Hello,

We supply duct-cleaning equipment to contractors and to builders of complete cleaning rigs. We need a small tracked robot that drives through air-conditioning ducts on a tether, sweeps them with a turning brush, and shows the operator both the way ahead and the work at the brush. We expect to sell 100 a year, at a middling price.

It works indoors in dry dust, in ducts 300 to 450 mm high, over ridges up to 10 mm. With brush and tether off it may be at most 370 mm long, 370 mm wide and 270 mm high, wherever the brush points. One person lifts it into the hatch, so 8 kg at most. It should drive at 10 m/min against 20 N of drag from 20 m of tether. When it gets stuck, we haul it out backwards by a rope with 300 N. Contractors must be able to change worn tracks with hand tools.

Our brushes weigh 0.3 kg and are 250 to 350 mm across. Their stems carry them 200 mm beyond the end of the drive shaft, which must be 6 mm with a flat, 5.5 mm over it. They need 400 rpm and 0.15 N m, and the duct may push back with 5 N. The brush must point 30 degrees below level, 55 above it and 80 to either side, and swing from side to side within 8 seconds.

Our console gives 24 V DC and 85 W. Its latching stop must halt all motion but leave the picture on. The tether has nine cores, and its socket fits a 24 mm panel hole.

We understand that you have a general machine shop and sheet-metal work, and suppliers for castings, mouldings, printed parts, gears, electronics and finishes.

Regards

# The design

**What the duct and the brush ask for**

The brush sets the loads on the head. Its weight hangs 231 mm ahead of the tilt axis and 78 mm above it, so its arm is 244 mm. Its weight gives 0.3 x 9.81 x 0.244 = 0.7 N m, the duct's push 5 x 0.244 = 1.2 N m, and the head itself about 0.3 N m: 2.2 N m to tilt. Sideways, the arm from the pan axis is 264 mm at most, so panning takes 1.3 N m.

For the tracks, the hard case is one belt carrying the whole machine. At 7 kg and a friction of 0.8, it slips at 55 N. On a pitch radius of 48.5 mm that is 2.7 N m.

**Two long drives in a narrow box**

Each track gets its own motor, so the robot steers by its belts. A 36 mm planetary motor with its coupling and bearings reaches 182 mm inward from the side wall, and the box is only 200 mm wide inside. Two such drives can't share one axis. Right-angle gearboxes would shorten them, at the price of another gear stage. Instead, one drive lies across the front and the other across the rear. Each side is then the other turned round, and one side wall serves both.

The belts are double-sided L-section timing belts, 40 mm wide, on 32-tooth pulleys. The outer ribs grip the floor. A 24-tooth pulley would put the axle 38.7 mm up, and the 40 mm drive housing would cut into the floor plate, whose top is at 20 mm. With 32 teeth the axle is 50.8 mm up, and the housing clears the plate by 10.8 mm. At 37 rpm a pulley moves 305 mm of belt a turn, or 11.3 m/min. The motor's rated 3 N m covers the 2.7 needed.

**Keeping belt pull out of the gearbox**

The tensioned belt's 250 N on the axle plus 124 N at the motor's peak (6 N m over 48.5 mm) makes 374 N; I design for 400 N. Two 6001 bearings, 22 mm between middles in a turned housing, carry the drive shaft, and a jaw coupling joins it to the motor. From the belt's middle to the outer bearing's middle is 33 mm: 13.2 N m, or 78 MPa in the 12 mm C45 journal. At its shoulder it is 68 MPa, which the notch about doubles; C45 bears some 250 in rotating bending.

The idler turns on two 608 bearings on a fixed 42CrMo4 axle, which one M8 nut clamps through the whole stack. At 15 N m the nut gives 9.4 kN (torque over 0.2 x 8 mm), less the drag of its nylon ring. The axle slides in a slot, 14 mm inward and 3 outward. The pulleys have no flanges; a V-guide 4 mm high inside the belt runs in a groove. To lift it over both pulleys takes 2π x 4 = 25 mm of slack, and the slot gives 28. A jack screw inside the box sets the tension and stays behind the axle as a stop.

**Swinging the brush sideways**

A worm motor coupled straight to the turntable would give 1 N m, short of the 1.3, and would stand where the leads must pass. So it sits beside a hollow spindle and drives it through 24 and 48 teeth of module 1, for 1.9 N m at 5 rpm. The worm holds the angle without power.

Two 6804 bearings, 18 mm between middles, carry the turret. The overturning moment is about 2.5 N m (7.9 N at 264 mm, and the head), which puts 139 N on each. The pinion has its own bearing in the gear guard, which leaves the motor's shaft about a third of the tooth load. A cam on the gear opens a switch at 90 degrees each way, and a pin stops it at 95.

**Lifting the brush**

One flat spur gearbox of 4 N m would carry the 2.2 N m, but the head would need a separate bearing bracket opposite. Two such gearboxes on edge form the yoke by themselves: their 8 mm shafts are the pivots, and the friction that holds the head doubles. They cost a second motor. Steel straps clamp the shafts' flats to the head. One gearbox foot is dowelled to the turntable; the other floats on its screws and stands on a shim, so the head's bore lines up both shafts. Switches open at -35 and +65 degrees, and ramps on the feet stop the head 3 degrees beyond.

With the tilt about 17 degrees down, the brush's middle is 150 mm above the floor, the centre of a 300 mm duct. Near level it is at 225 mm, the centre of a 450 mm one.

**Brush, light and picture**

A 37 mm gear motor lies through the head and gives 0.2 N m at 450 rpm on a bare flatted 6 mm shaft. One camera on the head would lose the road whenever the brush turns aside, so a second one looks out of the front wall. Two lamps light the brush. They light the way ahead only while the head faces it, so the front camera has a third lamp beside it, lit in place of those two while its picture shows.

**Pieces for a hundred a year**

Castings would need tooling that 100 sets don't repay. The deck and floor are laser-cut 5052 sheet. The walls, feet, head and head cover are milled from 6061 bar in few set-ups, with pocket corners that suit an end mill. Housings and pulleys are turned 6061. Shafts and gears are C45, the pan spindle 303 stainless. Bearings, belts, motors, cameras, switches and couplings are bought; the belts, with their guide, are made to order.

**Leads, power and stop**

Motor and logic supplies have separate cores, so the console's stop cuts only the motors. The other cores are returns, a data pair and a video pair, which carries one camera's picture at a time. One board on the floor drives everything. The turret's nine leads go down the spindle's 14 mm bore with slack for the swing. The head's five are gripped on both sides of the tilt joint and roll in a loop between. Each kind of lead has its own keyed plug, so none fits a header of another voltage.

**Assembly and service**

Each side wall is built up with its drive, axle and jack; the head, turret and pan drive are built onto the deck. Board and end walls go on the floor, then the sides, pulleys and belts. The deck's plugs are pushed in with the deck held on edge, and eight screws close it. To change a belt, the deck comes off, the axle nut and jack are slackened, and the idler slides in.

**Check against the brief**

- Size: met. 320 mm long with the turret turned so that a tilt motor points back (302 over the belts), 331 wide over the axles, 238 high at the worst tilt.
- Mass, 8 kg: met on estimate. The budget is 6 kg; a sum of the pieces comes nearer 6.9.
- Speed: met with a full 24 V at the robot, 11.3 m/min.
- Tether drag: to be tested. At 6 kg it needs a friction of 20 / 59 = 0.34 on dusty sheet.
- Ridges: clearance met, with 16 mm under the floor's screw heads; the grip to climb them is to be tested.
- Hauling, 300 N: met for the box, but not if the brush, head or turret is what has snagged. The rear wall's sill, 202 mm long, sees 15 N m at the eye's thread, or 77 MPa without help from the skin, against a yield of 240. The pan needs a slip clutch between motor and pinion, and the brush's drive shaft a coupling that comes apart, whichever way the brush is pulled, before the head's gears break. Both limits have to be worked out and tried at 300 N, and a brush that lets go must then be fetched: will the buyer have that?
- Brush speed and torque: met with a full 24 V at the robot, 450 rpm and 0.2 N m. This suits light sweeping only.
- Brush stem: to be tested. Weight and push bend the 6 mm shaft to about 90 MPa, and the motor's own bush takes it all. First the shaft's fatigue has to be worked out, and the bush's permitted side load had from its maker.
- Aim: met for the bare shaft, 35 down, 65 up, 90 each side. Missed in part with a brush on: pointed 30 degrees down and from about 15 to 60 degrees aside, its bristles reach a belt's front corner. The drive shaft must carry the brush further out; how far has to be worked out from the brush's width and checked against the 270 mm of height with the head raised, and it adds to the loads on shaft, tilt and pan. A swing of 160 degrees takes 5.3 s.
- Power, 85 W: not yet shown, though a limit in the controller holds it, by its own readings, to 3.1 x 24 + 10 = 84 W. Without it, all six motors at rated load would take about 3 W too much (78 W, plus 10 for logic). With the pan at rest it is 84 W; with every motor at its current limit it would be about 160 W. Reckoned at the console's 24 V, these figures already hold the tether's own loss, but a drop of more than about 2.5 V in it would also miss the speeds of tracks and brush; that is to be tested. The controller adds up the motors' currents and holds them to (85 - 10) / 24 = 3.1 A in all: above that it stops the pan, then turns both tracks down, if need be to a stop. Tilt and brush at their own limits take 1 + 2 = 3 A, so this is always enough, but the pan or both tracks together have to wait when the rest work hard. Readings 1% low would already pass 85 W, so their error has to be worked out and the limits set to suit.
- Stop with picture: met in the wiring; whether gear friction then holds the head is to be tested.
- Dry dust: to be tested. Felts, washers and a foam plug close the box, but the motors on the turret are open. Their vents need covers, and their heat then a test.
- Track change with hand tools: met, with 3 mm of slack to spare.
- Duct height, 300 to 450 mm: met. The robot is 238 mm high, and the brush's middle reaches the centre of both.
- Both views: met in part. Each camera has its own light, but the operator sees one view at a time; is one picture at a time enough for the buyer?
- Brush shaft and tether socket: met, 6 mm with 5.5 over the flat, and nine pins in a 24.2 mm hole.
- Price: not costed; pieces, units and assembly have to be priced for 100 a year.

Other trade-offs: until the pan has its slip clutch and the brush its coupling, a snagged turret or brush must be freed before hauling. A snagged head must be freed even then: 300 N at its top, 92 mm from the tilt axis, is 28 N m, and its two gearboxes are rated for 8. That misses the brief and stays open: the pivots need a slip clutch, and the feet's ramps, on which the head then lands, have to be worked out for 300 N. Only gear friction holds the tilt, which needs a test with the heaviest brush. There are no encoders, and the brushed motors have no suppression yet: they need capacitors at their tags and an emissions test.

The model that follows doesn't yet have the changes I ask for above. I won't release it until they are in, the open sums and tests are done, and the buyer has answered on the pictures and the fetched brush.

design.py (build123d, millimetres) builds the pieces and their assembly, and ends with product, the parts list, where each made piece names the folder of its shop programs. Its other words: bodies: what moves as one, the first standing still; joins: how the copies of a body hold; joints: a tree, each at 0 in the pose drawn; stops: copies that meet at the end of a range; couples: gears, screws, belts and cables; followers: pushed along until they touch; rolls: how it runs on the floor; cables: drawn only; order: each copy with the way it comes from, and how far; show: about six seconds of the product at work; along: threaded on before the wire is fixed; yearly: how many are made in a year; spec: the ratings, loads, sizes and flows of such a product; drives: what moves each axis; tools: tool points with their payload. Part 1 of 4:

FILE: design.py
"""Tracked duct cleaning and inspection robot: two belt tracks, a turntable, and a tilting head with brush shaft, lamps and camera."""

import math

from build123d import *


UP = (Align.CENTER, Align.CENTER, Align.MIN)
DOWN = (Align.CENTER, Align.CENTER, Align.MAX)

# ---- Pose and ranges; the robot faces -y
PAN, TILT = 2.4, 21
PAN_LIMIT, PAN_STOP = 90, 95
TILT_LOW, TILT_HIGH, TILT_OVER = -35, 65, 3  # a switch opens at each end, and a hard stop lies this far beyond it

# ---- Shop standards
LEAD = 0.5  # lead-in chamfer
BREAK = 0.3  # broken edge
SLIP = 0.04  # clearance of a pilot, off the shaft
CLEAR = {3: 3.4, 4: 4.5, 8: 8.2}  # clearance holes
SINK = {3: 6.72, 4: 8.96}  # ISO 10642 heads
TAPPED = {2: 6.5, 3: 7.5, 4: 8.5, 5: 9}  # depth of blind threads
PITCH = {2: 0.4, 3: 0.5, 4: 0.7, 5: 0.8, 8: 1.25}
FINE_PITCH = 1  # of the lamps, cameras and socket
DOWEL_D, DOWEL_L, DOWEL_TIGHT, DOWEL_SLIP = 3, 8, 2.98, 3.05  # ISO 2338, and the holes that it is pressed and slipped into
B608, B6001, B6800, B6804 = (8, 22, 7), (12, 28, 8), (10, 19, 5), (20, 32, 7)  # ISO 15 bearings: bore, outside, width
BEARING_W, DRIVE_BEARING_W = B608[2], B6001[2]
SEAT_608, SEAT_6001, SEAT_6804 = B608[1] - 0.01, B6001[1] - 0.01, B6804[1] - 0.01  # M7 bores
SEAT_6800 = B6800[1] + 0.02  # G7: the gear guard slides on by hand
JOURNAL_6001, JOURNAL_6800 = B6001[0] + 0.005, B6800[0] + 0.005  # k5
JOURNAL_6804 = B6804[0] - 0.015  # g6: the turret slides in by hand
IDLER_CLIP, HOUSING_CLIP = (23, 1.1, 1), (29.4, 1.3, 1.2)  # DIN 472, 22 and 28: groove diameter, groove width, ring
SHAFT_CLIP, SPINDLE_CLIP = (11.5, 1.1, 1), (19, 1.3, 1.2)  # DIN 471, 12 and 20

# ---- Track belts: double-sided ISO 5296 L section
BELT_PITCH, BELT_TEETH, BELT_W = 9.525, 74, 40
BELT_WEB, RIB_H, RIB_ROOT, RIB_TIP = 0.76, 1.9, 4.65, 3.25
GUIDE_W, GUIDE_TIP, GUIDE_H = 6, 3.5, 4  # K6 V-guide inside the belt
TRACK_X = 127.5
PULLEY_TEETH = 32
PITCH_R = PULLEY_TEETH * BELT_PITCH / (2 * math.pi)
AXLE_Y = (BELT_TEETH - PULLEY_TEETH) * BELT_PITCH / 4
AXLE_Z = PITCH_R + BELT_WEB / 2 + RIB_H

# ---- Box
BOX_W, BOX_L, WALL_H = 212, 248, 76
FLOOR_Z, FLOOR_T = 18, 2
DECK_L, DECK_T, DECK_R = 243, 2.5, 3
WALL_Z = FLOOR_Z + FLOOR_T
DECK_Z = WALL_Z + WALL_H
DECK_TOP = DECK_Z + DECK_T
SCREW_INSET, DECK_PITCH = 10, 58.5
FLOOR_PITCH = 50
SIDE_T, SIDE_R = 6, 1.5
REBATE = 1  # locates the end walls
SIDE_X = BOX_W / 2 - SIDE_T
REBATE_PAD, REBATE_R = 41, 2.5  # the rebate goes round a pad at each axle, so the drive housing and the slot washer bear on their whole faces
SIDE_POCKETS, POCKET_DEPTH, POCKET_R = [((19, 38), (114, 60)), ((-72, 58), (56, 20))], 4, 8  # middle and size of each
END_ROUND = 2
END_T, END_SKIN, END_SILL, END_RIM = 14, 3, 11, 8
END_BOSS, END_CORNER = (18, 20), 6  # corner lugs for the upper side screws
END_L = 2 * (SIDE_X + REBATE)
SIDE_SCREWS = (6, 62)  # above the floor plate
AXLE_H = AXLE_Z - WALL_Z
FRONT_CAMERA_Z = 70
FRONT_LAMP_X, FRONT_LAMP_Z, LAMP_HOLE = -42, 78, 10.5  # beside the front camera; its stem clears the drive housing as that slides in
EYE_H = END_SILL / 2  # M5 thread of the pull eye
SOCKET_X, SOCKET_Z, SOCKET_HOLE = -40, 78, 24.2  # panel hole of the 24 mm tether socket
SOCKET_ROOM = 29  # for its flange, in the wall's rim
DECK_SCREWS = [((k - 1.5) * DECK_PITCH, end * (BOX_L / 2 - SCREW_INSET)) for end in (-1, 1) for k in range(4)]
FLOOR_SCREWS = [((k - 1.5) * FLOOR_PITCH, end * (BOX_L - END_T) / 2) for end in (-1, 1) for k in range(4)]
WALL_SCREWS = [(end * (BOX_L - END_T) / 2, h) for end in (-1, 1) for h in SIDE_SCREWS]

# ---- Pulleys, measured outward from the inner face
PULLEY_X, PULLEY_W, PULLEY_R = 107, 40, PITCH_R - BELT_WEB / 2
LAND_D, LAND_H = 84, 1
GAP_R, GAP_DEPTH, GAP_FLANK = 2, 3, 20  # round-rooted tooth gap for an end mill
GROOVE_W, GROOVE_FLOOR, GROOVE_DEPTH = 6.6, 3.6, 4.5  # for the V-guide
GROOVE_Z = TRACK_X - PULLEY_X
RIM_D, WEB_T = 83.5, 3
GAP_PHASE = 180 / PULLEY_TEETH
DRIVE_HUB, IDLER_HUB = (22, 30), (29, 33.5)  # diameter, length
LIP_D, IDLER_LIP = 19, 6.5  # shoulder for a 608 outer ring
COLLAR_ROOM = (25, 4.5)  # recess in the idler for the axle's collar
SPACER_D, SPACER_BORE, SPACER_L = 12, 8.1, 10
SPACER_FLANGE, SPACER_PLAY = 1.5, 0.5  # it centres a spacer in the bearings' seat
BEARING_SPAN = 2 * BEARING_W + SPACER_L
PULLEY_WASHER = (5.3, 15, 2)  # DIN 7349; it bridges the hub's bore
KEY_B, KEY_L, KEY_SHAFT, KEY_HUB = 4, 20, 2.5, 1.8  # DIN 6885 A 4 x 4

# ---- Track drive, measured from the robot's centre line
HOUSING_D, HOUSING_L, HOUSING_ROOM = 40, 78, 35
HOUSING_PILOT, HOUSING_PILOT_L, HOUSING_LIP, HOUSING_LIP_D, HOUSING_PCD = 28, 2.5, 4, 25, 34
HOUSING_X = SIDE_X - HOUSING_L
FELT_T, FELT_ROOM, FELT_HOLE, SHAFT_HOLE = 2, 1.7, 15.4, 17
SHAFT_SPACER_BORE, SHAFT_SPACER_L = 12.1, 14
OUTER_BEARING_X = SIDE_X + HOUSING_PILOT_L - HOUSING_LIP  # its outer face
INNER_BEARING_X = OUTER_BEARING_X - 2 * DRIVE_BEARING_W - SHAFT_SPACER_L  # its inner face
SEAT_END_X = INNER_BEARING_X - 4
ADAPTER_FLANGE, ADAPTER_L, ADAPTER_SCREW = 2, 9, 6
ADAPTER_ANGLES = (70, 110, 180)  # a driver reaches these with only the deck off
MOTOR_X = HOUSING_X - ADAPTER_FLANGE
SHAFT_D, COLLAR_D, SHOULDER_R = 12, 16, 0.3
SHAFT_END_X = PULLEY_X + DRIVE_HUB[1] - 0.5
STUB_D, STUB_FLAT, STUB_X = 8, 7, INNER_BEARING_X - 2.5  # the shaft's inner end is flatted as the motor's is
KEY_X = PULLEY_X + DRIVE_HUB[1] / 2
COUPLING_D, COUPLING_L, COUPLING_HUB, SPIDER_T, SPIDER_CORE = 25, 34, 11, 10, 11  # jaw coupling, size 12
COUPLING_SLIT, COUPLING_SCREW_X, COUPLING_SEAT = 1.2, 8.5, 3.5
COUPLING_X = STUB_X - COUPLING_L
ACCESS_D, ACCESS_X = 8, STUB_X - COUPLING_HUB / 2
ACCESS_ANGLE = 90 + math.degrees(math.asin(4 * COUPLING_SCREW_X / (HOUSING_D + HOUSING_ROOM)))

# ---- Idler axle: a bolt from inside the box, whose one nut outside clamps it anywhere in its slot
AXLE_THREAD, AXLE_TO = 8, 165.5
AXLE_SEAT, AXLE_NECK, AXLE_FLATS, AXLE_HEAD, AXLE_COLLAR = 7.98, 12, 10, (18, 4), (24, 5)
AXLE_WASHER = (8.4, 16, 1.6)  # ISO 7089; it spreads the spacer's thrust over the aluminium block
THREAD_FLAT = 3.2  # from the axis; it keeps the block square while the nut is tightened
SLACK, TAKE_UP = 14, 3  # the idler's travel: inward it gives the 25 of belt that the V-guide needs to pass both pulleys
SLOT_L, SLOT_W, SLOT_R = AXLE_NECK + SLACK + TAKE_UP, 10.2, 3
SLOT_X = -AXLE_Y + (SLACK - TAKE_UP) / 2
SLOT_WASHER, WASHER_NOSE, WASHER_R, WASHER_PLAY = (42, 22, 3), 13, 3, 0.4  # it covers the slot
TAIL_X, TAIL_H, TAIL_BEND = SLOT_WASHER[0] - WASHER_NOSE, 15, 3  # its bent tail, on which the jack screw pushes
AXLE_PIN, PIN_HOLE = (2, 16), 3  # ISO 8752; loose in the collar, it keeps the axle in the wall while the nut is off
PIN_X = (BOX_W + AXLE_COLLAR[1]) / 2
BLOCK, BLOCK_T, BLOCK_R = 26, 6, 1
IDLER_BEARING_X = PULLEY_X + IDLER_LIP
SPACER_END_X = IDLER_BEARING_X + BEARING_SPAN + SPACER_L
BLOCK_X = SPACER_END_X + AXLE_WASHER[2]

# ---- Belt jack, on the inside of each side wall: it sets the tension, and backs up the axle's clamp
JACK_THREAD, JACK_L, JACK_H = 5, 35, 9.5  # the screw, and its axis off the wall
JACK_BLOCK, JACK_R, JACK_SEAT, JACK_PLAY, JACK_PITCH = (12, 24, 16), 3, 1, 0.1, 15
JACK_X = TAIL_X - AXLE_Y + SLACK + 1 + JACK_BLOCK[0] / 2
JACK_SCREWS = [(JACK_X, AXLE_H + end * JACK_PITCH / 2) for end in (-1, 1)]

# ---- Turntable
PAN_Y, DISC_D, DISC_T, DISC_GAP = 44, 120, 12, 1.5
DISC_WEB, DISC_SKIRT = 6, 4  # it is hollow underneath
DISC_Z = DECK_TOP + DISC_GAP
DISC_TOP = DISC_Z + DISC_T
BUSH_HOLE, BUSH_BORE, BUSH_FLANGE = 16, 13.5, (19, 1.5)
DUST_PLUG, DUST_SLIT = (4.5, 15, 6), 0.6  # slit foam that closes the spindle round the leads: hole, outside, length
LEAD_CLIP_AT, LEAD_CLIP_TURN = (0, 22), 15  # M4 screw of the clip that holds the head's leads
TIE_X, TIE_Y, TIE_PITCH, TIE_HOLE = 16, 38.5, 5, 3  # two ties hold the tilt motors' leads flat, ahead of the brush motor's sweep

# ---- Pan drive
PAN_D, PAN_H, PAN_FLAT = 56, 26, 21
PAN_PILOT, PAN_PILOT_H, PAN_LIP_D, PAN_LIP = 36, 2, 29, 2
PAN_HOLE, PAN_SPIGOT, PAN_SEAT = PAN_PILOT + 0.2, 37, 1
PAN_SCREWS = [(x, y) for x in (-17, 17) for y in (-16.5, 16.5)]
PLATE_TOP, PLATE_T, PLATE_HOLE = DECK_Z - PAN_H, 5, 29.5
PLATE_Z = PLATE_TOP - PLATE_T
PLATE_W, PLATE_L, TONGUE_W, TONGUE_L, PLATE_R = 84, 56, 32, 68, 6
LOWER_BEARING_Z = PLATE_TOP - PAN_SEAT
UPPER_BEARING_Z = DECK_Z - PAN_LIP - BEARING_W
PAN_SPACER_L, PAN_SPACER_D = UPPER_BEARING_Z - LOWER_BEARING_Z - BEARING_W, 31.9
SPINDLE_Z, SPINDLE_BORE, SPINDLE_SHOULDER = 49, 14, 23
FLANGE_D, FLANGE_T, FLANGE_SEAT, FLANGE_PCD = 36, 5, 2, 28
SPINDLE_TOP = DISC_TOP - DISC_WEB + FLANGE_SEAT
DISC_FELT = (SPINDLE_SHOULDER - 0.2, 32, 2)  # soft felt, SAE F-10, that wipes the spindle's shoulder: hole, outside, thickness
SHIM_T, FLAT_L = 0.5, 6  # DIN 988 shim; flats for the gear's screws
MODULE, GEAR_TEETH, PINION_TEETH, BACKLASH = 1, 48, 24, 0.08
GEAR_Z, GEAR_W, HUB_H, GEAR_SCREW_H = 50, 8, 6.5, 11.25
GEAR_CENTRES = MODULE * (GEAR_TEETH + PINION_TEETH) / 2
PINION_HUB, SPINDLE_FLAT = 15, 9.5
PINION_SHOULDER = (12.5, 2)  # for the bearing that carries its far end, and takes the teeth's side load off the motor's shaft
JOURNAL_L = PINION_SHOULDER[1] + B6800[2]
GEAR_RECESS = (41, 3)  # it lightens the gear's underside
CAM_BASE, CAM_THROW, CAM_NOSE = 15, 18.5, 4
STOP_W, STOP_DEPTH, STOP_PROUD = 4, 2.5, 2.5
STOP_SWEEP = PAN_STOP - math.degrees((STOP_W - DOWEL_D) / 2 / CAM_THROW)
SWITCH_X, SWITCH_Y, SWITCH_SLOT = 35.9, 3.5, (4.2, 2.2)  # set in its slots, each switch opens at the pan limit
CLIP_AT = (35.5, -21.5)  # M5 screw of the loom's clip, under the plate
GUARD_GAP, GUARD_WALL, GUARD_HOLE = 2, 1.6, 16  # a cup round both gears; the turret's leads leave by the hole in its floor
GUARD_DEPTH = PLATE_Z - SPINDLE_Z + 1
GUARD_LUG, GUARD_SCREWS = (8, 3), [(-23, -23.5), (23, -23.5)]
GUARD_WINDOW = (26, 7)  # for each limit switch's lever
GUARD_R = 5.5  # its hollow outer corners
GUARD_BOSS, GUARD_SEAT, GUARD_LIP, GUARD_LIP_D = 25, B6800[2] + 0.5, 1, 16.5  # the pinion's bearing floats endwise in it
GUARD_H = GUARD_DEPTH + GUARD_SEAT + GUARD_LIP

# ---- Flat tilt gearboxes, measured from the output axis
GEARBOX_X, GEARBOX_T, GEARBOX_L, GEARBOX_H, GEARBOX_R = 34, 16, 91, 56, 2.5
GEARBOX_NOSE, GEARBOX_MOTOR = 23.5, 54
BOSS_D, BOSS_H, BOSS_ROWS, BEARING_BOSS = 9.5, 7, 19, 24
INNER_BOSSES, OUTER_BOSSES = (0, 41), (-13, 13)
BOSS_THREAD = 8
PAD_H, INNER_PAD, OUTER_PAD = 1.8, (3, 60), (20, 66)
CAN_D, CAN_L, SLEEVE_D, SLEEVE_L, SLEEVE_FROM = 35.8, 57, 37.6, 36, 7
CAN_TAGS, TAG_L = 14, 6
CAN_ROUND, CAN_SEAM, CAN_VENT, CAN_STAKE = 1.5, (4.5, 0.3), (16, 4.5), (3, 1.6)
TILT_SHAFT, TILT_FLAT, TILT_SHAFT_L, TILT_FLAT_L = 8, 7.3, 23, 15
CASE_GAP = 1.5  # the cast cases hang clear of the turntable, so their bosses alone set the axis
AXIS_H = GEARBOX_H / 2 + CASE_GAP
TILT_Y, TILT_Z = -20.5, DISC_TOP + AXIS_H

# ---- Feet of the gearboxes, measured back from the tilt axis and up from the turntable
FOOT_T, FOOT_EAR = 7.5, 13
FOOT_H, FOOT_R, FOOT_TOE, EAR_TOPS = 8.5, 2, 54.5, (19.5, 22.5)
LAND_T, LAND_FROM, LAND_TOP = 2.5, -2.5, 17  # a raised land, whose two seats locate the gearbox by its bosses
BOSS_SEAT, SEAT_SLOT, FOOT_CBORE = BOSS_D + 0.04, 0.5, (7.5, 4.2)
FOOT_SCREWS, FOOT_DOWELS, FOOT_FLOAT = (11.5, 29.5), (20.5, 51), 4.8
FOOT_SHIM = 0.5  # under the floating foot; it is made up to the gap that a feeler gauge finds there, from 0.2 to 0.8 in steps of 0.02
FOOT_FACE_X = GEARBOX_X - BOSS_H - FOOT_T
FOOT_X = FOOT_FACE_X + (FOOT_T + LAND_T) / 2
FOOT_HOLE_H = AXIS_H - BOSS_ROWS
TILT_SWITCH_AT = (1.9, 5.1)  # set in its plate's slots, each switch opens at its end of the tilt, and has travel left at the hard stop
CARRIER_FROM, CARRIER_TO, CARRIER_H, CARRIER_T, CARRIER_R = -4.5, 28.5, 7.6, 2.5, 1  # the switch's plate
CARRIER_SCREWS, CARRIER_SLOT = (16, 25), (4.6, 2.2)  # upright slots: 1.3 each way, against 0.8 for the switch's scatter and 0.2 for the cam's

# ---- Head, measured from the tilt axis: y up its face, z along the brush shaft
HEAD_W, HEAD_L, HEAD_T, HEAD_BELOW = 51, 100, 20, 8
HEAD_TOP, FACE = HEAD_L - HEAD_BELOW, HEAD_T / 2
BRUSH_MOTOR_Y, BRUSH_MOTOR_D, BRUSH_OFFSET, BRUSH_SCREWS = 67, 37, 11, (-4.5, 4.5)
BRUSH_GEARS, BRUSH_CAN, BRUSH_TAGS = 23, (35.5, 33), 12
BRUSH_SHAFT, BRUSH_FLAT, BRUSH_SHAFT_L, BRUSH_BOSS = 6, 5.5, 21, (12, 9)
LAMP_X, LAMP_Y, LAMP_THREAD, LAMP_STEM, LAMP_BORE = 10.5, 42, 10, 17, 10.4
CAMERA_Y, CAMERA_D, CAMERA_L, CAMERA_SUNK = 20, 28, 20, 9.5
STEM_D, STEM_L, STEM_HOLE, NUT_ROOM = 12, 8, 12.5, 22
BRUSH_SEAT, CAMERA_SEAT = BRUSH_MOTOR_D + 0.1, CAMERA_D + 0.4
HEEL_ANGLE, HEEL_DROP = 40, 0.2  # the heel is cut on a slant, to just under the shafts' flats
FLAT_H = TILT_FLAT - TILT_SHAFT / 2
CLAMP_T, CLAMP_TAIL, CLAMP_CAM, CLAMP_R = 5, 9.5, 13.6, 1.5  # straps across the flats; the long end trips a switch
CLAMP_X = GEARBOX_X - BOSS_H - TILT_SHAFT_L
CLAMP_SCREW_X, CLAMP_PITCH, CLAMP_THREAD = 8.5, 13, 6
COVER_W, COVER_FROM, COVER_TO, COVER_H, COVER_WALL, COVER_R = 46, 7, 48, 12, 1.5, 3
COVER_Y, COVER_L = (COVER_FROM + COVER_TO) / 2, COVER_TO - COVER_FROM
COVER_SILL = 4  # its lower wall, which squeezes the lead grip
COVER_ROOM, COVER_ROOM_Y = (30, COVER_L - COVER_WALL - COVER_SILL, 3.5), (COVER_WALL - COVER_SILL) / 2
COVER_SCREW_X, COVER_CBORE = 19, (6, 3.5)
GROMMET_AT, GROMMET_HOLE, GROMMET_BORE, GROMMET_LIP = 41, 6, 4, (9, 1.5)  # for the brush motor's two leads
GROMMET_Y = COVER_Y - GROMMET_AT
GRIP_W, GRIP_H, GRIP_T, GRIP_HOLE, GRIP_SLIT = 12, 9, 5, 4.5, 0.4  # slit rubber round the head's five leads, between head and cover
GRIP_FROM, GRIP_SEAT, GRIP_R, LEAD_WAY = 6, 4, 1.6, (6, 3)  # its two seats leave it 8 of its 9; the leads go on through a groove in the heel

# ---- Control board
BOARD_W, BOARD_L, BOARD_T, BOARD_R, BOARD_Y, STANDOFF_L = 150, 76, 1.6, 3, -36, 10
BOARD_Z = WALL_Z + STANDOFF_L
BOARD_HOLE, BOARD_HOLES = 3.2, [(x, y) for x in (-70, 0, 70) for y in (-33, 33)]
ZH, PH, XH, VH = (1.5, 3.5, 4.5, 0.73), (2, 4.5, 6, 0.75), (2.5, 5.75, 7, 1), (3.96, 8.5, 10, 1.7)  # JST series: pitch, depth, height, pin hole
SERIES = {ZH: ("ZH", 1), PH: ("PH", 2), XH: ("XH", 3), VH: ("VH", 10)}  # name, amperes
# Tether, motors, cameras, limit switches and lamps each have a plug of their own kind, so no lead fits a header of another voltage
CONNECTORS = {(VH, 9): "Tether", (XH, 2): "Two way", (XH, 3): "Three way", (PH, 2): "Signal", (ZH, 2): "Lamp lead"}
PLUG_PROUD = 3
HEADERS = {  # reference: series, ways, place on the board
    "J1": (VH, 9, (-43, 31)),
    "J2": (XH, 2, (56, -32)),
    "J3": (XH, 2, (-56, -32)),
    "J4": (XH, 2, (-28, -32)),
    "J5": (XH, 2, (14, -32)),
    "J6": (XH, 2, (35, -32)),
    "J7": (XH, 3, (33, 33)),
    "J8": (XH, 3, (45, 33)),
    "J9": (PH, 2, (58, 33)),
    "J10": (PH, 2, (66, -6)),
    "J11": (ZH, 2, (21, 23)),
    "J12": (ZH, 2, (21, 33)),
    "J13": (PH, 2, (66, 24)),
    "J14": (PH, 2, (66, 9)),
    "J15": (ZH, 2, (-42, -32)),
}

# ---- Bought units inside the box
DRIVE_GEARS, DRIVE_CAN, DRIVE_TAGS = (36, 39.5), (35.8, 57), 12
DRIVE_BOSS, DRIVE_PCD, DRIVE_THREAD, DRIVE_SHAFT_L = (22, 2.5), 28, 7, 20
WORM_BOX, WORM_END, WORM_CAN, WORM_TAGS = (46, 32, 25), 14.5, (24.4, 31), 8
WORM_SHAFT, WORM_FLAT, WORM_SHAFT_L, WORM_BOSS, WORM_THREAD = 6, 5.5, 21, (10, 0.8), 6
WORM_SEAT = WORM_BOSS[0] + 0.1
WORM_HOLES = [(x, y) for x in (-25, 8) for y in (-9, 9)]
SWITCH_BOX, SWITCH_BELOW, SWITCH_PITCH, SWITCH_TAGS = (19.8, 10.2, 6.4), 2.9, 9.5, (-8, 0.8, 8)
LEVER_HINGE, LEVER_L, LEVER_W, LEVER_LIFT, ROLLER_D, ROLLER_RISE = (-8.6, 7.6), 16, 3.6, 12.5, 4.8, 3.4
SMALL_BOX, SMALL_BELOW, SMALL_PITCH, SMALL_HINGE, SMALL_LEVER_L, SMALL_LEVER_W = (12.8, 6.5, 5.8), 1.5, 6.5, (-5.4, 5.3), 10.8, 3.2  # the tilt's switches
STEM_PITCH, STEM_PLUG_T, STEM_PLUG_L, STEM_SOCKET = 1.25, 3.2, 4, 3  # plugs in the stems of the cameras and lamps
CLIP_D, CLIP_W, CLIP_T, CLIP_LINER, CLIP_BEND, CLIP_HOLE, CLIP_REACH, CLIP_END = 7, 12, 0.8, 1.5, 1.5, 5.3, 12, 18
CLIP_H, CLIP_LEGS = CLIP_D / 2 + CLIP_LINER + CLIP_T, 2 * CLIP_T + 0.2
NYLON_D, NYLON_W, NYLON_T, NYLON_BEND, NYLON_HOLE, NYLON_REACH, NYLON_END = 5, 10, 1.2, 1, 4.4, 10.5, 15.5  # the P-clip on the turntable
NYLON_H, NYLON_LEGS = NYLON_D / 2 + NYLON_T, 2 * NYLON_T + 0.2
TIE_STRAP, TIE_HEAD, TIE_BUNDLE = (2.5, 1), (4.7, 5, 3.6), 3.6
GX_THREAD, GX_FRONT, GX_BACK, GX_CUPS, GX_BORE, GX_PCD = 24, 12, 7, 5, 20, 12


def polar(radius, angle):
    return radius * math.cos(math.radians(angle)), radius * math.sin(math.radians(angle))


def ring_of(pcd, count=4, start=45):
    return [polar(pcd / 2, start + 360 * k / count) for k in range(count)]


def frame(origin, z_dir, x_dir=None):
    return Location(Plane(origin=origin, z_dir=z_dir, x_dir=x_dir))


def radial(radius, angle, z):
    """A place on a round face, looking outward."""
    return frame((*polar(radius, angle), z), (*polar(1, angle), 0), (0, 0, 1))


def chamfered(outline):
    """The corners (diameter, z) of a turned outline; a third number is that corner's chamfer."""
    points = []
    for k, (d, z, *cut) in enumerate(outline):
        for d2, z2, *_ in (outline[k - 1], outline[(k + 1) % len(outline)]) if cut else ():
            share = cut[0] / math.hypot((d2 - d) / 2, z2 - z)
            points.append((d + (d2 - d) * share, z + (z2 - z) * share))
        if not cut:
            points.append((d, z))
    return points


def half_section(outline):
    with BuildSketch(Plane.XZ, mode=Mode.PRIVATE) as sketch:
        with BuildLine():
            Polyline(*[(d / 2, z) for d, z in chamfered(outline)], close=True)
        make_face()
    return sketch.sketch


def bore_section(d, depth, lead=LEAD):
    """A bore that goes down from z = 0, with its lead-in."""
    return half_section([(0, 0), (d + 2 * lead, 0), (d, -lead), (d, -depth), (0, -depth)])


def bore_tool(d, depth, lead=LEAD):
    with BuildPart(mode=Mode.PRIVATE) as tool:
        revolve(bore_section(d, depth, lead), Axis.Z)
    return tool.part


def sunk_hole(m, depth):
    CounterSinkHole(CLEAR[m] / 2, SINK[m] / 2, depth, 90)


def blind_thread(m, depth=None):
    """Thread at its major diameter, and the tap drill's run-out and point beyond it."""
    depth, core = depth or TAPPED[m], m - PITCH[m]
    full = depth + 3 * PITCH[m]
    with BuildPart(mode=Mode.PRIVATE) as tool:
        revolve(half_section([(0, 0), (m, 0), (m, -depth), (core, -depth), (core, -full), (0, -full - 0.3 * core)]), Axis.Z)
    return tool.part


def circles(part, d, *heights):
    """The round edges of one diameter at these heights."""
    rims = part.edges().filter_by(GeomType.CIRCLE).filter_by(lambda e: abs(2 * e.radius - d) < 0.01)
    return rims.filter_by(lambda e: any(abs(e.center().Z - z) < 0.01 for z in heights))


# ======== Box


def make_deck():
    with BuildPart() as deck:
        with BuildSketch():
            RectangleRounded(BOX_W, DECK_L, DECK_R)
            with Locations((0, PAN_Y)):
                Circle(PAN_HOLE / 2, mode=Mode.SUBTRACT)
        extrude(amount=DECK_T)
        with Locations(*[(x, y, DECK_T) for x, y in DECK_SCREWS], *[(x, PAN_Y + y, DECK_T) for x, y in PAN_SCREWS]):
            sunk_hole(3, DECK_T)
    return deck.part


def make_floor():
    with BuildPart() as floor:
        with BuildSketch():
            RectangleRounded(BOX_W, BOX_L, SIDE_R)
            with Locations(*FLOOR_SCREWS, *[(x, BOARD_Y + y) for x, y in BOARD_HOLES]):
                Circle(CLEAR[3] / 2, mode=Mode.SUBTRACT)
        extrude(amount=FLOOR_T)
    return floor.part


def make_side_wall():
    """x runs from the idler to the drive, y up, z outward."""
    with BuildPart() as wall:
        with BuildSketch():
            RectangleRounded(BOX_L, WALL_H, SIDE_R, align=(Align.CENTER, Align.MIN))
            with Locations((SLOT_X, AXLE_H)):
                RectangleRounded(SLOT_L, SLOT_W, SLOT_R, mode=Mode.SUBTRACT)
            with Locations((AXLE_Y, AXLE_H)):
                Circle(SHAFT_HOLE / 2, mode=Mode.SUBTRACT)
        extrude(amount=SIDE_T)
        with BuildSketch() as rebates:
            with Locations(*[(end * (BOX_L - END_T) / 2, WALL_H / 2) for end in (-1, 1)]):
                Rectangle(END_T, WALL_H)
            with Locations((-AXLE_Y, AXLE_H), (AXLE_Y, AXLE_H)):
                Circle(REBATE_PAD / 2, mode=Mode.SUBTRACT)
            fillet(rebates.vertices().filter_by(lambda v: abs(v.X) < BOX_L / 2 - END_T + 0.01 and 1 < v.Y < WALL_H - 1), REBATE_R)
        extrude(amount=REBATE, mode=Mode.SUBTRACT)
        with BuildSketch():  # seat of the jack block
            with Locations((JACK_X, AXLE_H)):
                RectangleRounded(JACK_BLOCK[0] + JACK_PLAY, JACK_BLOCK[1] + JACK_PLAY, JACK_R)
        extrude(amount=JACK_SEAT, mode=Mode.SUBTRACT)
        with BuildSketch():
            for middle, size in SIDE_POCKETS:
                with Locations(middle):
                    RectangleRounded(*size, POCKET_R)
        extrude(amount=POCKET_DEPTH, mode=Mode.SUBTRACT)
        with Locations(frame((AXLE_Y, AXLE_H, 0), (0, 0, -1))):  # seat of the drive housing and its felt
            add(bore_tool(HOUSING_PILOT, HOUSING_PILOT_L + FELT_ROOM, BREAK), mode=Mode.SUBTRACT)
        with Locations(*[(AXLE_Y + x, AXLE_H + y, SIDE_T) for x, y in ring_of(HOUSING_PCD)]):
            sunk_hole(3, SIDE_T)
        with Locations(*[(x, y, SIDE_T) for x, y in WALL_SCREWS + JACK_SCREWS]):
            sunk_hole(4, SIDE_T)
    return wall.part


def end_room(length=END_L):
    """The pocket of an end wall; it is open at both ends."""
    lug_l, lug_h = END_BOSS
    with BuildSketch(mode=Mode.PRIVATE) as room:
        with Locations((0, END_SILL)):
            Rectangle(length, WALL_H - END_SILL - lug_h, align=(Align.CENTER, Align.MIN))
            Rectangle(END_L - 2 * lug_l, WALL_H - END_SILL - END_RIM, align=(Align.CENTER, Align.MIN))
        fillet(room.vertices().group_by(Axis.Y)[-1], END_CORNER)
    return room.sketch


END_BLIND_HOLES = [
    *[frame((x, WALL_H, SCREW_INSET), (0, 1, 0)) for x, y in DECK_SCREWS if y > 0 and abs(x) > DECK_PITCH],
    *[frame((x, 0, END_T / 2), (0, -1, 0)) for x, y in FLOOR_SCREWS if y > 0],
]
END_RIM_HOLES = [frame((x, WALL_H, SCREW_INSET), (0, 1, 0)) for x, y in DECK_SCREWS if y > 0 and abs(x) < DECK_PITCH]
END_SIDE_HOLES = [frame((end * END_L / 2, h, END_T / 2), (end, 0, 0)) for end in (-1, 1) for h in SIDE_SCREWS]


def end_wall():
    """x runs along it, y up, z from the outer face inward."""
    with BuildPart() as wall:
        Box(END_L, WALL_H, END_T, align=(Align.CENTER, Align.MIN, Align.MIN))
        fillet(wall.edges().filter_by(Axis.X).group_by(Axis.Y)[-1].sort_by(Axis.Z)[0], END_ROUND)
        with BuildSketch(Plane.XY.offset(END_SKIN)):
            add(end_room())
        extrude(amount=END_T, mode=Mode.SUBTRACT)
        with Locations(*END_BLIND_HOLES):
            add(blind_thread(3), mode=Mode.SUBTRACT)
        with Locations(*END_RIM_HOLES):
            Hole(3 / 2, END_RIM)
        with Locations(*END_SIDE_HOLES):
            add(blind_thread(4), mode=Mode.SUBTRACT)
    return wall.part


def make_front_wall():
    with BuildPart() as wall:
        add(end_wall())
        with Locations((0, FRONT_CAMERA_Z - WALL_Z)):
            Hole(STEM_HOLE / 2)
        with Locations((-FRONT_LAMP_X, FRONT_LAMP_Z - WALL_Z)):  # this wall stands turned round
            Hole(LAMP_HOLE / 2)
    return wall.part


def make_rear_wall():
    with BuildPart() as wall:
        add(end_wall())
        with Locations((SOCKET_X, SOCKET_Z - WALL_Z)):
            Hole(SOCKET_HOLE / 2)
        with Locations((SOCKET_X, SOCKET_Z - WALL_Z, END_SKIN)):
            Cylinder(SOCKET_ROOM / 2, END_T, align=UP, mode=Mode.SUBTRACT)
        with Locations((0, EYE_H)):
            Hole(5 / 2)
    return wall.part


def make_board():
    with BuildPart() as board:
        with BuildSketch():
            RectangleRounded(BOARD_W, BOARD_L, BOARD_R)
            with Locations(*BOARD_HOLES):
                Circle(BOARD_HOLE / 2, mode=Mode.SUBTRACT)
            for series, ways, place in HEADERS.values():
                with Locations(place), GridLocations(series[0], 0, ways, 1):
                    Circle(series[3] / 2, mode=Mode.SUBTRACT)
        extrude(amount=BOARD_T)
    return board.part


# ======== Tracks

PULLEY_RIM = [
    (LAND_D, 0), (LAND_D, LAND_H), (2 * PULLEY_R, LAND_H, LEAD),
    (2 * PULLEY_R, GROOVE_Z - GROOVE_W / 2), (2 * (PULLEY_R - GROOVE_DEPTH), GROOVE_Z - GROOVE_FLOOR / 2),
    (2 * (PULLEY_R - GROOVE_DEPTH), GROOVE_Z + GROOVE_FLOOR / 2), (2 * PULLEY_R, GROOVE_Z + GROOVE_W / 2),
    (2 * PULLEY_R, PULLEY_W, LEAD),
]
DRIVE_SHAFT = [
    (0, STUB_X - COUPLING_HUB), (STUB_D - 0.01, STUB_X - COUPLING_HUB, LEAD), (STUB_D - 0.01, STUB_X), (JOURNAL_6001, STUB_X, BREAK), (JOURNAL_6001, OUTER_BEARING_X),
    (COLLAR_D, OUTER_BEARING_X), (COLLAR_D, PULLEY_X, BREAK), (SHAFT_D - 0.02, PULLEY_X), (SHAFT_D - 0.02, SHAFT_END_X, LEAD), (0, SHAFT_END_X),
]
DRIVE_HOUSING = [
    (HOUSING_ROOM, HOUSING_X, LEAD), (HOUSING_D, HOUSING_X, BREAK), (HOUSING_D, SIDE_X, BREAK), (HOUSING_PILOT - SLIP, SIDE_X),
    (HOUSING_PILOT - SLIP, SIDE_X + HOUSING_PILOT_L, BREAK), (HOUSING_LIP_D, SIDE_X + HOUSING_PILOT_L), (HOUSING_LIP_D, OUTER_BEARING_X),
    (SEAT_6001, OUTER_BEARING_X), (SEAT_6001, SEAT_END_X, LEAD), (HOUSING_ROOM, SEAT_END_X),
]
MOTOR_ADAPTER = [
    (DRIVE_BOSS[0] + 0.1, 0, LEAD), (HOUSING_D, 0, BREAK), (HOUSING_D, ADAPTER_FLANGE), (HOUSING_ROOM - SLIP, ADAPTER_FLANGE),
    (HOUSING_ROOM - SLIP, ADAPTER_L, LEAD), (DRIVE_BOSS[0] + 0.1, ADAPTER_L),
]
AXLE_HEAD_X, NECK_END_X, COLLAR_END_X = SIDE_X - SLOT_WASHER[2], BOX_W / 2 - 0.5, BOX_W / 2 + AXLE_COLLAR[1]
AXLE_FROM, FLAT_X, THREAD_X = AXLE_HEAD_X - AXLE_HEAD[1], BLOCK_X - 1, BLOCK_X + BLOCK_T / 2  # the thread runs out inside the block, with no relief
IDLER_AXLE = [
    (0, AXLE_FROM), (AXLE_HEAD[0], AXLE_FROM, LEAD), (AXLE_HEAD[0], AXLE_HEAD_X), (AXLE_NECK, AXLE_HEAD_X), (AXLE_NECK, NECK_END_X, LEAD),
    (AXLE_SEAT, NECK_END_X), (AXLE_SEAT, THREAD_X), (AXLE_THREAD, THREAD_X), (AXLE_THREAD, AXLE_TO, 1), (0, AXLE_TO),
]
COLLAR = [
    (SPACER_BORE, BOX_W / 2, BREAK), (AXLE_COLLAR[0], BOX_W / 2), (AXLE_COLLAR[0], COLLAR_END_X, LEAD), (SPACER_D, COLLAR_END_X),
    (SPACER_D, IDLER_BEARING_X), (SPACER_BORE, IDLER_BEARING_X, BREAK),
]


def spacer_outline(bore, d, length, seat):
    """A sleeve between two inner rings; its flange keeps it in line while the shaft is out."""
    low, high, flange = (length - SPACER_FLANGE) / 2, (length + SPACER_FLANGE) / 2, seat - SPACER_PLAY
    return [(bore, 0, BREAK), (d, 0), (d, low), (flange, low), (flange, high), (d, high), (d, length), (bore, length, BREAK)]


SPACER = spacer_outline(SPACER_BORE, SPACER_D, SPACER_L, B608[1])
SHAFT_SPACER = spacer_outline(SHAFT_SPACER_BORE, COLLAR_D, SHAFT_SPACER_L, B6001[1])


def shaft_groove(clip, top):
    with BuildSketch(Plane.XY.offset(top), mode=Mode.PRIVATE) as groove:
        Circle(clip[0])
        Circle(clip[0] / 2, mode=Mode.SUBTRACT)
    return groove.sketch


def tooth_gap():
    """One gap of a pulley, on the x axis: a round root and two flanks."""
    centre, reach = PULLEY_R - GAP_DEPTH + GAP_R, GAP_DEPTH
    x, y = polar(GAP_R, 90 + GAP_FLANK)
    dx, dy = polar(reach, GAP_FLANK)
    with BuildSketch(mode=Mode.PRIVATE) as gap:
        with BuildLine():
            ThreePointArc((centre + x, y), (centre - GAP_R, 0), (centre + x, -y))
            Polyline((centre + x, -y), (centre + x + dx, -y - dy), (centre + x + dx, y + dy), (centre + x, y))
        make_face()
    return gap.sketch


def pulley(hub_d, hub_l):
    """Toothed rim, web and hub; it is hollow from the outer side."""
    with BuildPart() as wheel:
        revolve(half_section([(0, 0), *PULLEY_RIM, (RIM_D, PULLEY_W), (RIM_D, WEB_T), (hub_d, WEB_T), (hub_d, hub_l), (0, hub_l)]), Axis.Z)
        gap = extrude(tooth_gap(), PULLEY_W, dir=(0, 0, 1), mode=Mode.PRIVATE)
        with PolarLocations(0, PULLEY_TEETH, GAP_PHASE):
            add(gap, mode=Mode.SUBTRACT)
    return wheel.part


def make_drive_pulley():
    with BuildPart() as wheel:
        add(pulley(*DRIVE_HUB))
        with Locations(frame((0, 0, 0), (0, 0, -1))):
            add(bore_tool(SHAFT_D, PULLEY_W), mode=Mode.SUBTRACT)
        Box(SHAFT_D / 2 + KEY_HUB, KEY_B, PULLEY_W, align=(Align.MIN, Align.CENTER, Align.MIN), mode=Mode.SUBTRACT)
    return wheel.part


def make_idler_pulley():
    with BuildPart() as wheel:
        add(pulley(*IDLER_HUB))
        Hole(LIP_D / 2)
        Cylinder(COLLAR_ROOM[0] / 2, COLLAR_ROOM[1], align=UP, mode=Mode.SUBTRACT)
        with Locations((0, 0, IDLER_HUB[1])):
            add(bore_tool(SEAT_608, IDLER_HUB[1] - IDLER_LIP), mode=Mode.SUBTRACT)
        with Locations((0, 0, IDLER_LIP + BEARING_SPAN)):
            Cylinder(IDLER_CLIP[0] / 2, IDLER_CLIP[1], align=UP, mode=Mode.SUBTRACT)
    return wheel.part


def make_drive_shaft():
    with BuildPart() as shaft:
        revolve(half_section(DRIVE_SHAFT), Axis.Z)
        fillet(circles(shaft, JOURNAL_6001, OUTER_BEARING_X), SHOULDER_R)
        extrude(shaft_groove(SHAFT_CLIP, INNER_BEARING_X), -SHAFT_CLIP[1], mode=Mode.SUBTRACT)
        with BuildSketch(Plane((SHAFT_D / 2 - KEY_SHAFT, 0, KEY_X), x_dir=(0, 0, 1), z_dir=(1, 0, 0))):
            SlotOverall(KEY_L, KEY_B)
        extrude(amount=KEY_B, mode=Mode.SUBTRACT)
        with Locations((STUB_FLAT, 0, STUB_X)):
            Box(STUB_D, STUB_D, COUPLING_HUB, align=DOWN, mode=Mode.SUBTRACT)
        with Locations((0, 0, SHAFT_END_X)):
            add(blind_thread(5), mode=Mode.SUBTRACT)
    return shaft.part


def make_drive_housing():
    with BuildPart() as housing:
        revolve(half_section(DRIVE_HOUSING), Axis.Z)
        with Locations((0, 0, INNER_BEARING_X)):
            Cylinder(HOUSING_CLIP[0] / 2, HOUSING_CLIP[1], align=DOWN, mode=Mode.SUBTRACT)
        with Locations(*[(x, y, SIDE_X) for x, y in ring_of(HOUSING_PCD)]):
            add(blind_thread(3), mode=Mode.SUBTRACT)
        with Locations(*[radial(HOUSING_D / 2, angle, MOTOR_X + ADAPTER_SCREW) for angle in ADAPTER_ANGLES]):
            sunk_hole(3, 4)
        with Locations(radial(HOUSING_D / 2, ACCESS_ANGLE, ACCESS_X)):  # a key reaches the coupling's screw here
            Hole(ACCESS_D / 2, 4)
    return housing.part


def make_motor_adapter():
    with BuildPart() as adapter:
        revolve(half_section(MOTOR_ADAPTER), Axis.Z)
        with Locations(*ring_of(DRIVE_PCD)):
            Hole(CLEAR[3] / 2)
        with Locations(*[radial(HOUSING_ROOM / 2, angle, ADAPTER_SCREW) for angle in ADAPTER_ANGLES]):
            Hole(3 / 2, 8)
    return adapter.part


def make_bearing_spacer():
    with BuildPart() as spacer:
        revolve(half_section(SPACER), Axis.Z)
    return spacer.part


def make_shaft_spacer():
    with BuildPart() as spacer:
        revolve(half_section(SHAFT_SPACER), Axis.Z)
    return spacer.part


def make_idler_axle():
    with BuildPart() as axle:
        revolve(half_section(IDLER_AXLE), Axis.Z)
        with Locations(*[(0, side * (AXLE_FLATS + AXLE_NECK) / 2, AXLE_HEAD_X) for side in (-1, 1)]):  # flats that ride in the slot
            Box(AXLE_NECK, AXLE_NECK, NECK_END_X - AXLE_HEAD_X, align=UP, mode=Mode.SUBTRACT)
        with Locations((0, THREAD_FLAT + AXLE_THREAD / 2, FLAT_X)):
            Box(AXLE_THREAD, AXLE_THREAD, AXLE_TO - FLAT_X, align=UP, mode=Mode.SUBTRACT)
        with Locations(radial(AXLE_SEAT / 2, 90, PIN_X)):
            Hole(AXLE_PIN[0] / 2)
    return axle.part


def make_axle_collar():
    with BuildPart() as collar:
        revolve(half_section(COLLAR), Axis.Z)
        with Locations(radial(AXLE_COLLAR[0] / 2, 90, PIN_X)):
            Hole(PIN_HOLE / 2)
    return collar.part


def washer_hole():
    with BuildSketch(mode=Mode.PRIVATE) as hole:
        Circle((AXLE_NECK + WASHER_PLAY) / 2)
        Rectangle(2 * AXLE_NECK, AXLE_FLATS + WASHER_PLAY, mode=Mode.INTERSECT)
    return hole.sketch


def make_slot_washer():
    """It lies on the wall at z = 0; its tail stands into the box."""
    _, width, thickness = SLOT_WASHER
    inner = TAIL_X - thickness
    with BuildPart() as washer:
        with BuildSketch(Plane.XZ) as section:
            Polygon((-WASHER_NOSE, 0), (TAIL_X, 0), (TAIL_X, TAIL_H), (inner, TAIL_H), (inner, thickness), (-WASHER_NOSE, thickness), align=None)
            fillet(section.vertices().sort_by_distance((inner, thickness))[0], TAIL_BEND)
            fillet(section.vertices().sort_by_distance((TAIL_X, 0))[0], TAIL_BEND + thickness)
        extrude(amount=width / 2, both=True)
        fillet(washer.edges().filter_by(Axis.Z).group_by(Axis.X)[0] + washer.edges().filter_by(Axis.X).group_by(Axis.Z)[-1], WASHER_R)
        extrude(washer_hole(), thickness, mode=Mode.SUBTRACT)
    return washer.part


JACK_SOLE = [frame((0, end * JACK_PITCH / 2, 0), (0, 0, -1)) for end in (-1, 1)]
JACK_BORE = frame((JACK_BLOCK[0] / 2, 0, JACK_SEAT + JACK_H), (1, 0, 0))


def make_jack_block():
    """Its sole lies in the wall's seat at z = 0."""
    with BuildPart() as block:
        with BuildSketch():
            RectangleRounded(*JACK_BLOCK[:2], JACK_R)
        extrude(amount=JACK_BLOCK[2])
        with Locations(*JACK_SOLE):
            add(blind_thread(4), mode=Mode.SUBTRACT)
        with Locations(JACK_BORE):
            Hole(JACK_THREAD / 2)
    return block.part


def block_hole():
    with BuildSketch(mode=Mode.PRIVATE) as hole:
        Circle(CLEAR[8] / 2)
        with Locations((0, THREAD_FLAT + 0.1)):
            Rectangle(CLEAR[8], CLEAR[8], align=(Align.CENTER, Align.MIN), mode=Mode.SUBTRACT)
        fillet(hole.vertices().group_by(Axis.Y)[-1], 2)
    return hole.sketch


def make_axle_block():
    with BuildPart() as block:
        with BuildSketch():
            RectangleRounded(BLOCK, BLOCK, BLOCK_R)
            add(block_hole(), mode=Mode.SUBTRACT)
        extrude(amount=BLOCK_T)
        chamfer([edge for face in block.faces().filter_by(Axis.Z) for edge in face.inner_wires().edges()], BREAK)
    return block.part


def soft_ring(inside, outside, thickness):
    """As it is cut, before it is squeezed."""
    with BuildPart() as ring:
        with BuildSketch():
            Circle(outside / 2)
            Circle(inside / 2, mode=Mode.SUBTRACT)
        extrude(amount=thickness)
    return ring.part


def make_shaft_felt():
    return soft_ring(FELT_HOLE, HOUSING_PILOT, FELT_T)


def make_turntable_felt():
    return soft_ring(*DISC_FELT)


def make_dust_plug():
    with BuildPart() as plug:
        add(soft_ring(*DUST_PLUG))
        Box(DUST_PLUG[1], DUST_SLIT, DUST_PLUG[2], align=(Align.MIN, Align.CENTER, Align.MIN), mode=Mode.SUBTRACT)
    return plug.part


# ======== Pan

PAN_HOUSING = [
    (SEAT_6804, -PAN_SEAT + 0.1, LEAD), (PAN_SPIGOT - SLIP, -PAN_SEAT + 0.1, BREAK), (PAN_SPIGOT - SLIP, 0), (PAN_D, 0, LEAD), (PAN_D, PAN_H, LEAD),
    (PAN_PILOT, PAN_H), (PAN_PILOT, PAN_H + PAN_PILOT_H, LEAD), (DISC_FELT[1], PAN_H + PAN_PILOT_H), (DISC_FELT[1], PAN_H),
    (PAN_LIP_D, PAN_H), (PAN_LIP_D, PAN_H - PAN_LIP), (SEAT_6804, PAN_H - PAN_LIP),
]
PAN_SPACER = [(PAN_LIP_D, 0), (PAN_SPACER_D, 0), (PAN_SPACER_D, PAN_SPACER_L, BREAK), (PAN_LIP_D, PAN_SPACER_L, BREAK)]

PAN_SPINDLE = [
    (SPINDLE_BORE, SPINDLE_Z, 1), (JOURNAL_6804, SPINDLE_Z, LEAD), (JOURNAL_6804, UPPER_BEARING_Z + BEARING_W), (SPINDLE_SHOULDER, UPPER_BEARING_Z + BEARING_W, BREAK),
    (SPINDLE_SHOULDER, SPINDLE_TOP - FLANGE_T), (FLANGE_D - SLIP, SPINDLE_TOP - FLANGE_T, BREAK), (FLANGE_D - SLIP, SPINDLE_TOP, LEAD), (SPINDLE_BORE, SPINDLE_TOP, LEAD),
]
GEAR_BORE, PINION_BORE = B6804[0] + 0.03, WORM_SHAFT + 0.02
GEAR_SCREWS = (225, 315)
SWITCH_HOLES = [(side * SWITCH_X, SWITCH_Y + k * SWITCH_PITCH / 2) for side in (1, -1) for k in (-1, 1)]
PAN_MOTOR_HOLES = [(-y, x - GEAR_CENTRES) for x, y in WORM_HOLES]


def gear_outline(teeth):
    """Involute teeth of 20 degrees, one on the x axis."""
    pitch_r = MODULE * teeth / 2
    base_r, root_r, tip_r = pitch_r * math.cos(math.radians(20)), pitch_r - 1.25 * MODULE, pitch_r + MODULE
    involute = lambda r: math.tan(a := math.acos(min(base_r / r, 1))) - a
    half = lambda r: math.degrees((math.pi * MODULE / 2 - BACKLASH) / (2 * pitch_r) + involute(pitch_r) - involute(r))
    start = max(base_r, root_r)
    flank = [start, (start + tip_r) / 2, tip_r]
    step = 360 / teeth
    tooth = [Edge.make_three_point_arc(*[polar(r, side * half(r)) for r in flank]) for side in (-1, 1)]
    tooth += [Edge.make_line(polar(root_r, side * half(start)), polar(start, side * half(start))) for side in (-1, 1) if start > root_r]
    tooth += [Edge.make_three_point_arc(*[polar(tip_r, side * half(tip_r)) for side in (-1, 0, 1)])]
    tooth += [Edge.make_three_point_arc(*[polar(root_r, turn) for turn in (half(start), step / 2, step - half(start))])]
    return Face(Wire([edge.rotate(Axis.Z, k * step) for k in range(teeth) for edge in tooth]))


def cam_outline():
    """A pear that points to +y."""
    lean = math.degrees(math.asin((CAM_BASE - CAM_NOSE) / CAM_THROW))
    (bx, by), (nx, ny) = polar(CAM_BASE, lean), polar(CAM_NOSE, lean)
    with BuildSketch(mode=Mode.PRIVATE) as outline:
        with BuildLine():
            ThreePointArc((bx, by), (0, -CAM_BASE), (-bx, by))
            Line((-bx, by), (-nx, CAM_THROW + ny))
            ThreePointArc((-nx, CAM_THROW + ny), (0, CAM_THROW + CAM_NOSE), (nx, CAM_THROW + ny))
            Line((nx, CAM_THROW + ny), (bx, by))
        make_face()
    return outline.sketch


def make_pan_housing():
    with BuildPart() as housing:
        revolve(half_section(PAN_HOUSING), Axis.Z)
        with Locations((0, -PAN_FLAT - PAN_D / 2)):  # room for the motor
            Box(PAN_D, PAN_D, PAN_H, align=UP, mode=Mode.SUBTRACT)
        with Locations(*[(x, y, PAN_H) for x, y in PAN_SCREWS], *[frame((x, y, 0), (0, 0, -1)) for x, y in PAN_SCREWS]):
            add(blind_thread(3), mode=Mode.SUBTRACT)
    return housing.part


def make_pan_spacer():
    with BuildPart() as spacer:
        revolve(half_section(PAN_SPACER), Axis.Z)
    return spacer.part


def make_pan_spindle():
    with BuildPart() as spindle:
        revolve(half_section(PAN_SPINDLE), Axis.Z)
        extrude(shaft_groove(SPINDLE_CLIP, LOWER_BEARING_Z - SHIM_T), -SPINDLE_CLIP[1], mode=Mode.SUBTRACT)
        with Locations(*[radial(SPINDLE_FLAT, angle, GEAR_Z + GEAR_SCREW_H) for angle in GEAR_SCREWS]):
            Box(FLAT_L, B6804[0], 2, align=UP, mode=Mode.SUBTRACT)
        with Locations(*[(x, y, SPINDLE_TOP) for x, y in ring_of(FLANGE_PCD)]):
            Hole(3 / 2, FLANGE_T)
    return spindle.part


def make_pan_gear():
    with BuildPart() as gear:
        extrude(gear_outline(GEAR_TEETH), GEAR_W, dir=(0, 0, 1))
        extrude(cam_outline(), GEAR_W + HUB_H, dir=(0, 0, 1))
        with Locations((0, 0, GEAR_W + HUB_H)):
            add(bore_tool(GEAR_BORE, GEAR_W + HUB_H), mode=Mode.SUBTRACT)
        Cylinder(GEAR_RECESS[0] / 2, GEAR_RECESS[1], align=UP, mode=Mode.SUBTRACT)
        with Locations((0, CAM_THROW, GEAR_W + HUB_H)):  # stop pin
            Hole(DOWEL_TIGHT / 2)
        with Locations(*[radial(CAM_BASE, angle, GEAR_SCREW_H) for angle in GEAR_SCREWS]):
            Hole(4 / 2, 7)
    return gear.part


def make_pan_pinion():
    with BuildPart() as pinion:
        extrude(gear_outline(PINION_TEETH), GEAR_W, dir=(0, 0, 1))
        Cylinder(PINION_HUB / 2, GEAR_W + HUB_H, align=UP)
        Cylinder(PINION_SHOULDER[0] / 2, PINION_SHOULDER[1], align=DOWN)
        Cylinder(JOURNAL_6800 / 2, JOURNAL_L, align=DOWN)
        chamfer(circles(pinion, JOURNAL_6800, -JOURNAL_L), LEAD)
        with Locations((0, 0, GEAR_W + HUB_H)):
            add(bore_tool(PINION_BORE, JOURNAL_L + GEAR_W + HUB_H), mode=Mode.SUBTRACT)
        with Locations(radial(PINION_HUB / 2, 0, GEAR_SCREW_H)):
            Hole(4 / 2, PINION_HUB / 2)
    return pinion.part


def plate_outline():
    with BuildSketch(mode=Mode.PRIVATE) as outline:
        Rectangle(PLATE_W, PLATE_L)
        Rectangle(TONGUE_W, TONGUE_L, align=(Align.CENTER, Align.MAX))
        fillet(outline.vertices(), PLATE_R)
    return outline.sketch


def make_pan_plate():
    with BuildPart() as plate:
        extrude(plate_outline(), PLATE_T)
        Hole(PLATE_HOLE / 2)
        with Locations((0, 0, PLATE_T)):
            add(bore_tool(PAN_SPIGOT, PAN_SEAT, BREAK), mode=Mode.SUBTRACT)
        with Locations((0, -GEAR_CENTRES, PLATE_T)):
            add(bore_tool(WORM_SEAT, PLATE_T, BREAK), mode=Mode.SUBTRACT)
        with BuildSketch():  # its ends are the hard stops
            SlotArc(CenterArc((0, 0), CAM_THROW, 90 - STOP_SWEEP, 2 * STOP_SWEEP, mode=Mode.PRIVATE), STOP_W)
        extrude(amount=STOP_DEPTH, mode=Mode.SUBTRACT)
        with Locations(*[frame((x, y, 0), (0, 0, -1)) for x, y in PAN_SCREWS + PAN_MOTOR_HOLES]):
            sunk_hole(3, PLATE_T)
        with BuildSketch():
            with Locations(*SWITCH_HOLES):
                SlotOverall(*SWITCH_SLOT)
        extrude(amount=PLATE_T, mode=Mode.SUBTRACT)
        with Locations(CLIP_AT):
            Hole(5 / 2)
        with Locations(*GUARD_SCREWS):
            Hole(3 / 2)
    return plate.part


def guard_outline(room):
    """So far outside the tips of both gears; the pinion's lies at -y."""
    large, small = (MODULE * (teeth / 2 + 1) + room for teeth in (GEAR_TEETH, PINION_TEETH))
    with BuildSketch(mode=Mode.PRIVATE) as outline:
        Circle(large)
        with Locations((0, -GEAR_CENTRES)):
            Circle(small)
    return outline.sketch


def guard_outside(lugs=False):
    with BuildSketch(mode=Mode.PRIVATE) as outline:
        add(guard_outline(GUARD_GAP + GUARD_WALL))
        if lugs:
            SlotCenterPoint((0, GUARD_SCREWS[1][1]), GUARD_SCREWS[1], GUARD_LUG[0])
        offset(amount=GUARD_R)
        offset(amount=-GUARD_R)
    return outline.sketch


def make_gear_guard():
    """Its rim lies against the pan plate at z = 0. It floats on its screws, and is tightened where the pinion's bearing puts it."""
    with BuildPart() as guard:
        extrude(guard_outside(), GUARD_DEPTH + GUARD_WALL, dir=(0, 0, -1))
        extrude(guard_outside(lugs=True), GUARD_LUG[1], dir=(0, 0, -1))
        with Locations((0, -GEAR_CENTRES)):
            Cylinder(GUARD_BOSS / 2, GUARD_H, align=DOWN)
        extrude(guard_outline(GUARD_GAP), -GUARD_DEPTH, mode=Mode.SUBTRACT)
        with Locations((0, SWITCH_Y)):
            Box(PLATE_W, *GUARD_WINDOW, align=DOWN, mode=Mode.SUBTRACT)
        with Locations((0, -GEAR_CENTRES, -GUARD_DEPTH)):
            add(bore_tool(SEAT_6800, GUARD_SEAT), mode=Mode.SUBTRACT)
            Hole(GUARD_LIP_D / 2)
        with Locations(*GUARD_SCREWS):
            Hole(CLEAR[3] / 2)
        Hole(GUARD_HOLE / 2)
        chamfer(circles(guard, GUARD_HOLE, -GUARD_DEPTH, -GUARD_DEPTH - GUARD_WALL), LEAD)
    return guard.part


# ======== Turret and head

DISC_SCREWS = [(side * FOOT_X, TILT_Y + y) for side in (1, -1) for y in FOOT_SCREWS]
DISC_DOWELS = [(FOOT_X, TILT_Y + y) for y in FOOT_DOWELS]
TURNTABLE = [
    (DISC_D - 2 * DISC_SKIRT, 0), (DISC_D, 0, BREAK), (DISC_D, DISC_T, BREAK), (BUSH_HOLE, DISC_T), (BUSH_HOLE, DISC_T - DISC_WEB + FLANGE_SEAT),
    (FLANGE_D, DISC_T - DISC_WEB + FLANGE_SEAT), (FLANGE_D, DISC_T - DISC_WEB, BREAK), (DISC_D - 2 * DISC_SKIRT, DISC_T - DISC_WEB),
]
HEEL = Rot(90 + HEEL_ANGLE, 0, 0)  # z stands square on the shafts' flats, y runs toward the head's face
CLAMP_HOLES = [HEEL * Pos(side * CLAMP_SCREW_X, end * CLAMP_PITCH / 2, FLAT_H - HEEL_DROP) for side in (1, -1) for end in (1, -1)]
SMALL_HOLES = [(TILT_SWITCH_AT[0] + end * SMALL_PITCH / 2, TILT_SWITCH_AT[1]) for end in (-1, 1)]
CARRIER_HOLES = [(x, TILT_SWITCH_AT[1]) for x in CARRIER_SCREWS]
TIE_HOLES = [(side * TIE_X, TIE_Y + end * TIE_PITCH / 2) for side in (1, -1) for end in (-1, 1)]


def make_turntable():
    with BuildPart() as disc:
        revolve(half_section(TURNTABLE), Axis.Z)
        with Locations(*[(x, y, DISC_T) for x, y in ring_of(FLANGE_PCD)]):
            sunk_hole(3, DISC_T)
        with Locations(*DISC_SCREWS):
            Hole(FOOT_FLOAT / 2)
        with Locations(*DISC_DOWELS):
            Hole(DOWEL_TIGHT / 2)
        with Locations(LEAD_CLIP_AT):
            Hole(CLEAR[4] / 2)
        with Locations(*TIE_HOLES):
            Hole(TIE_HOLE / 2)
    return disc.part
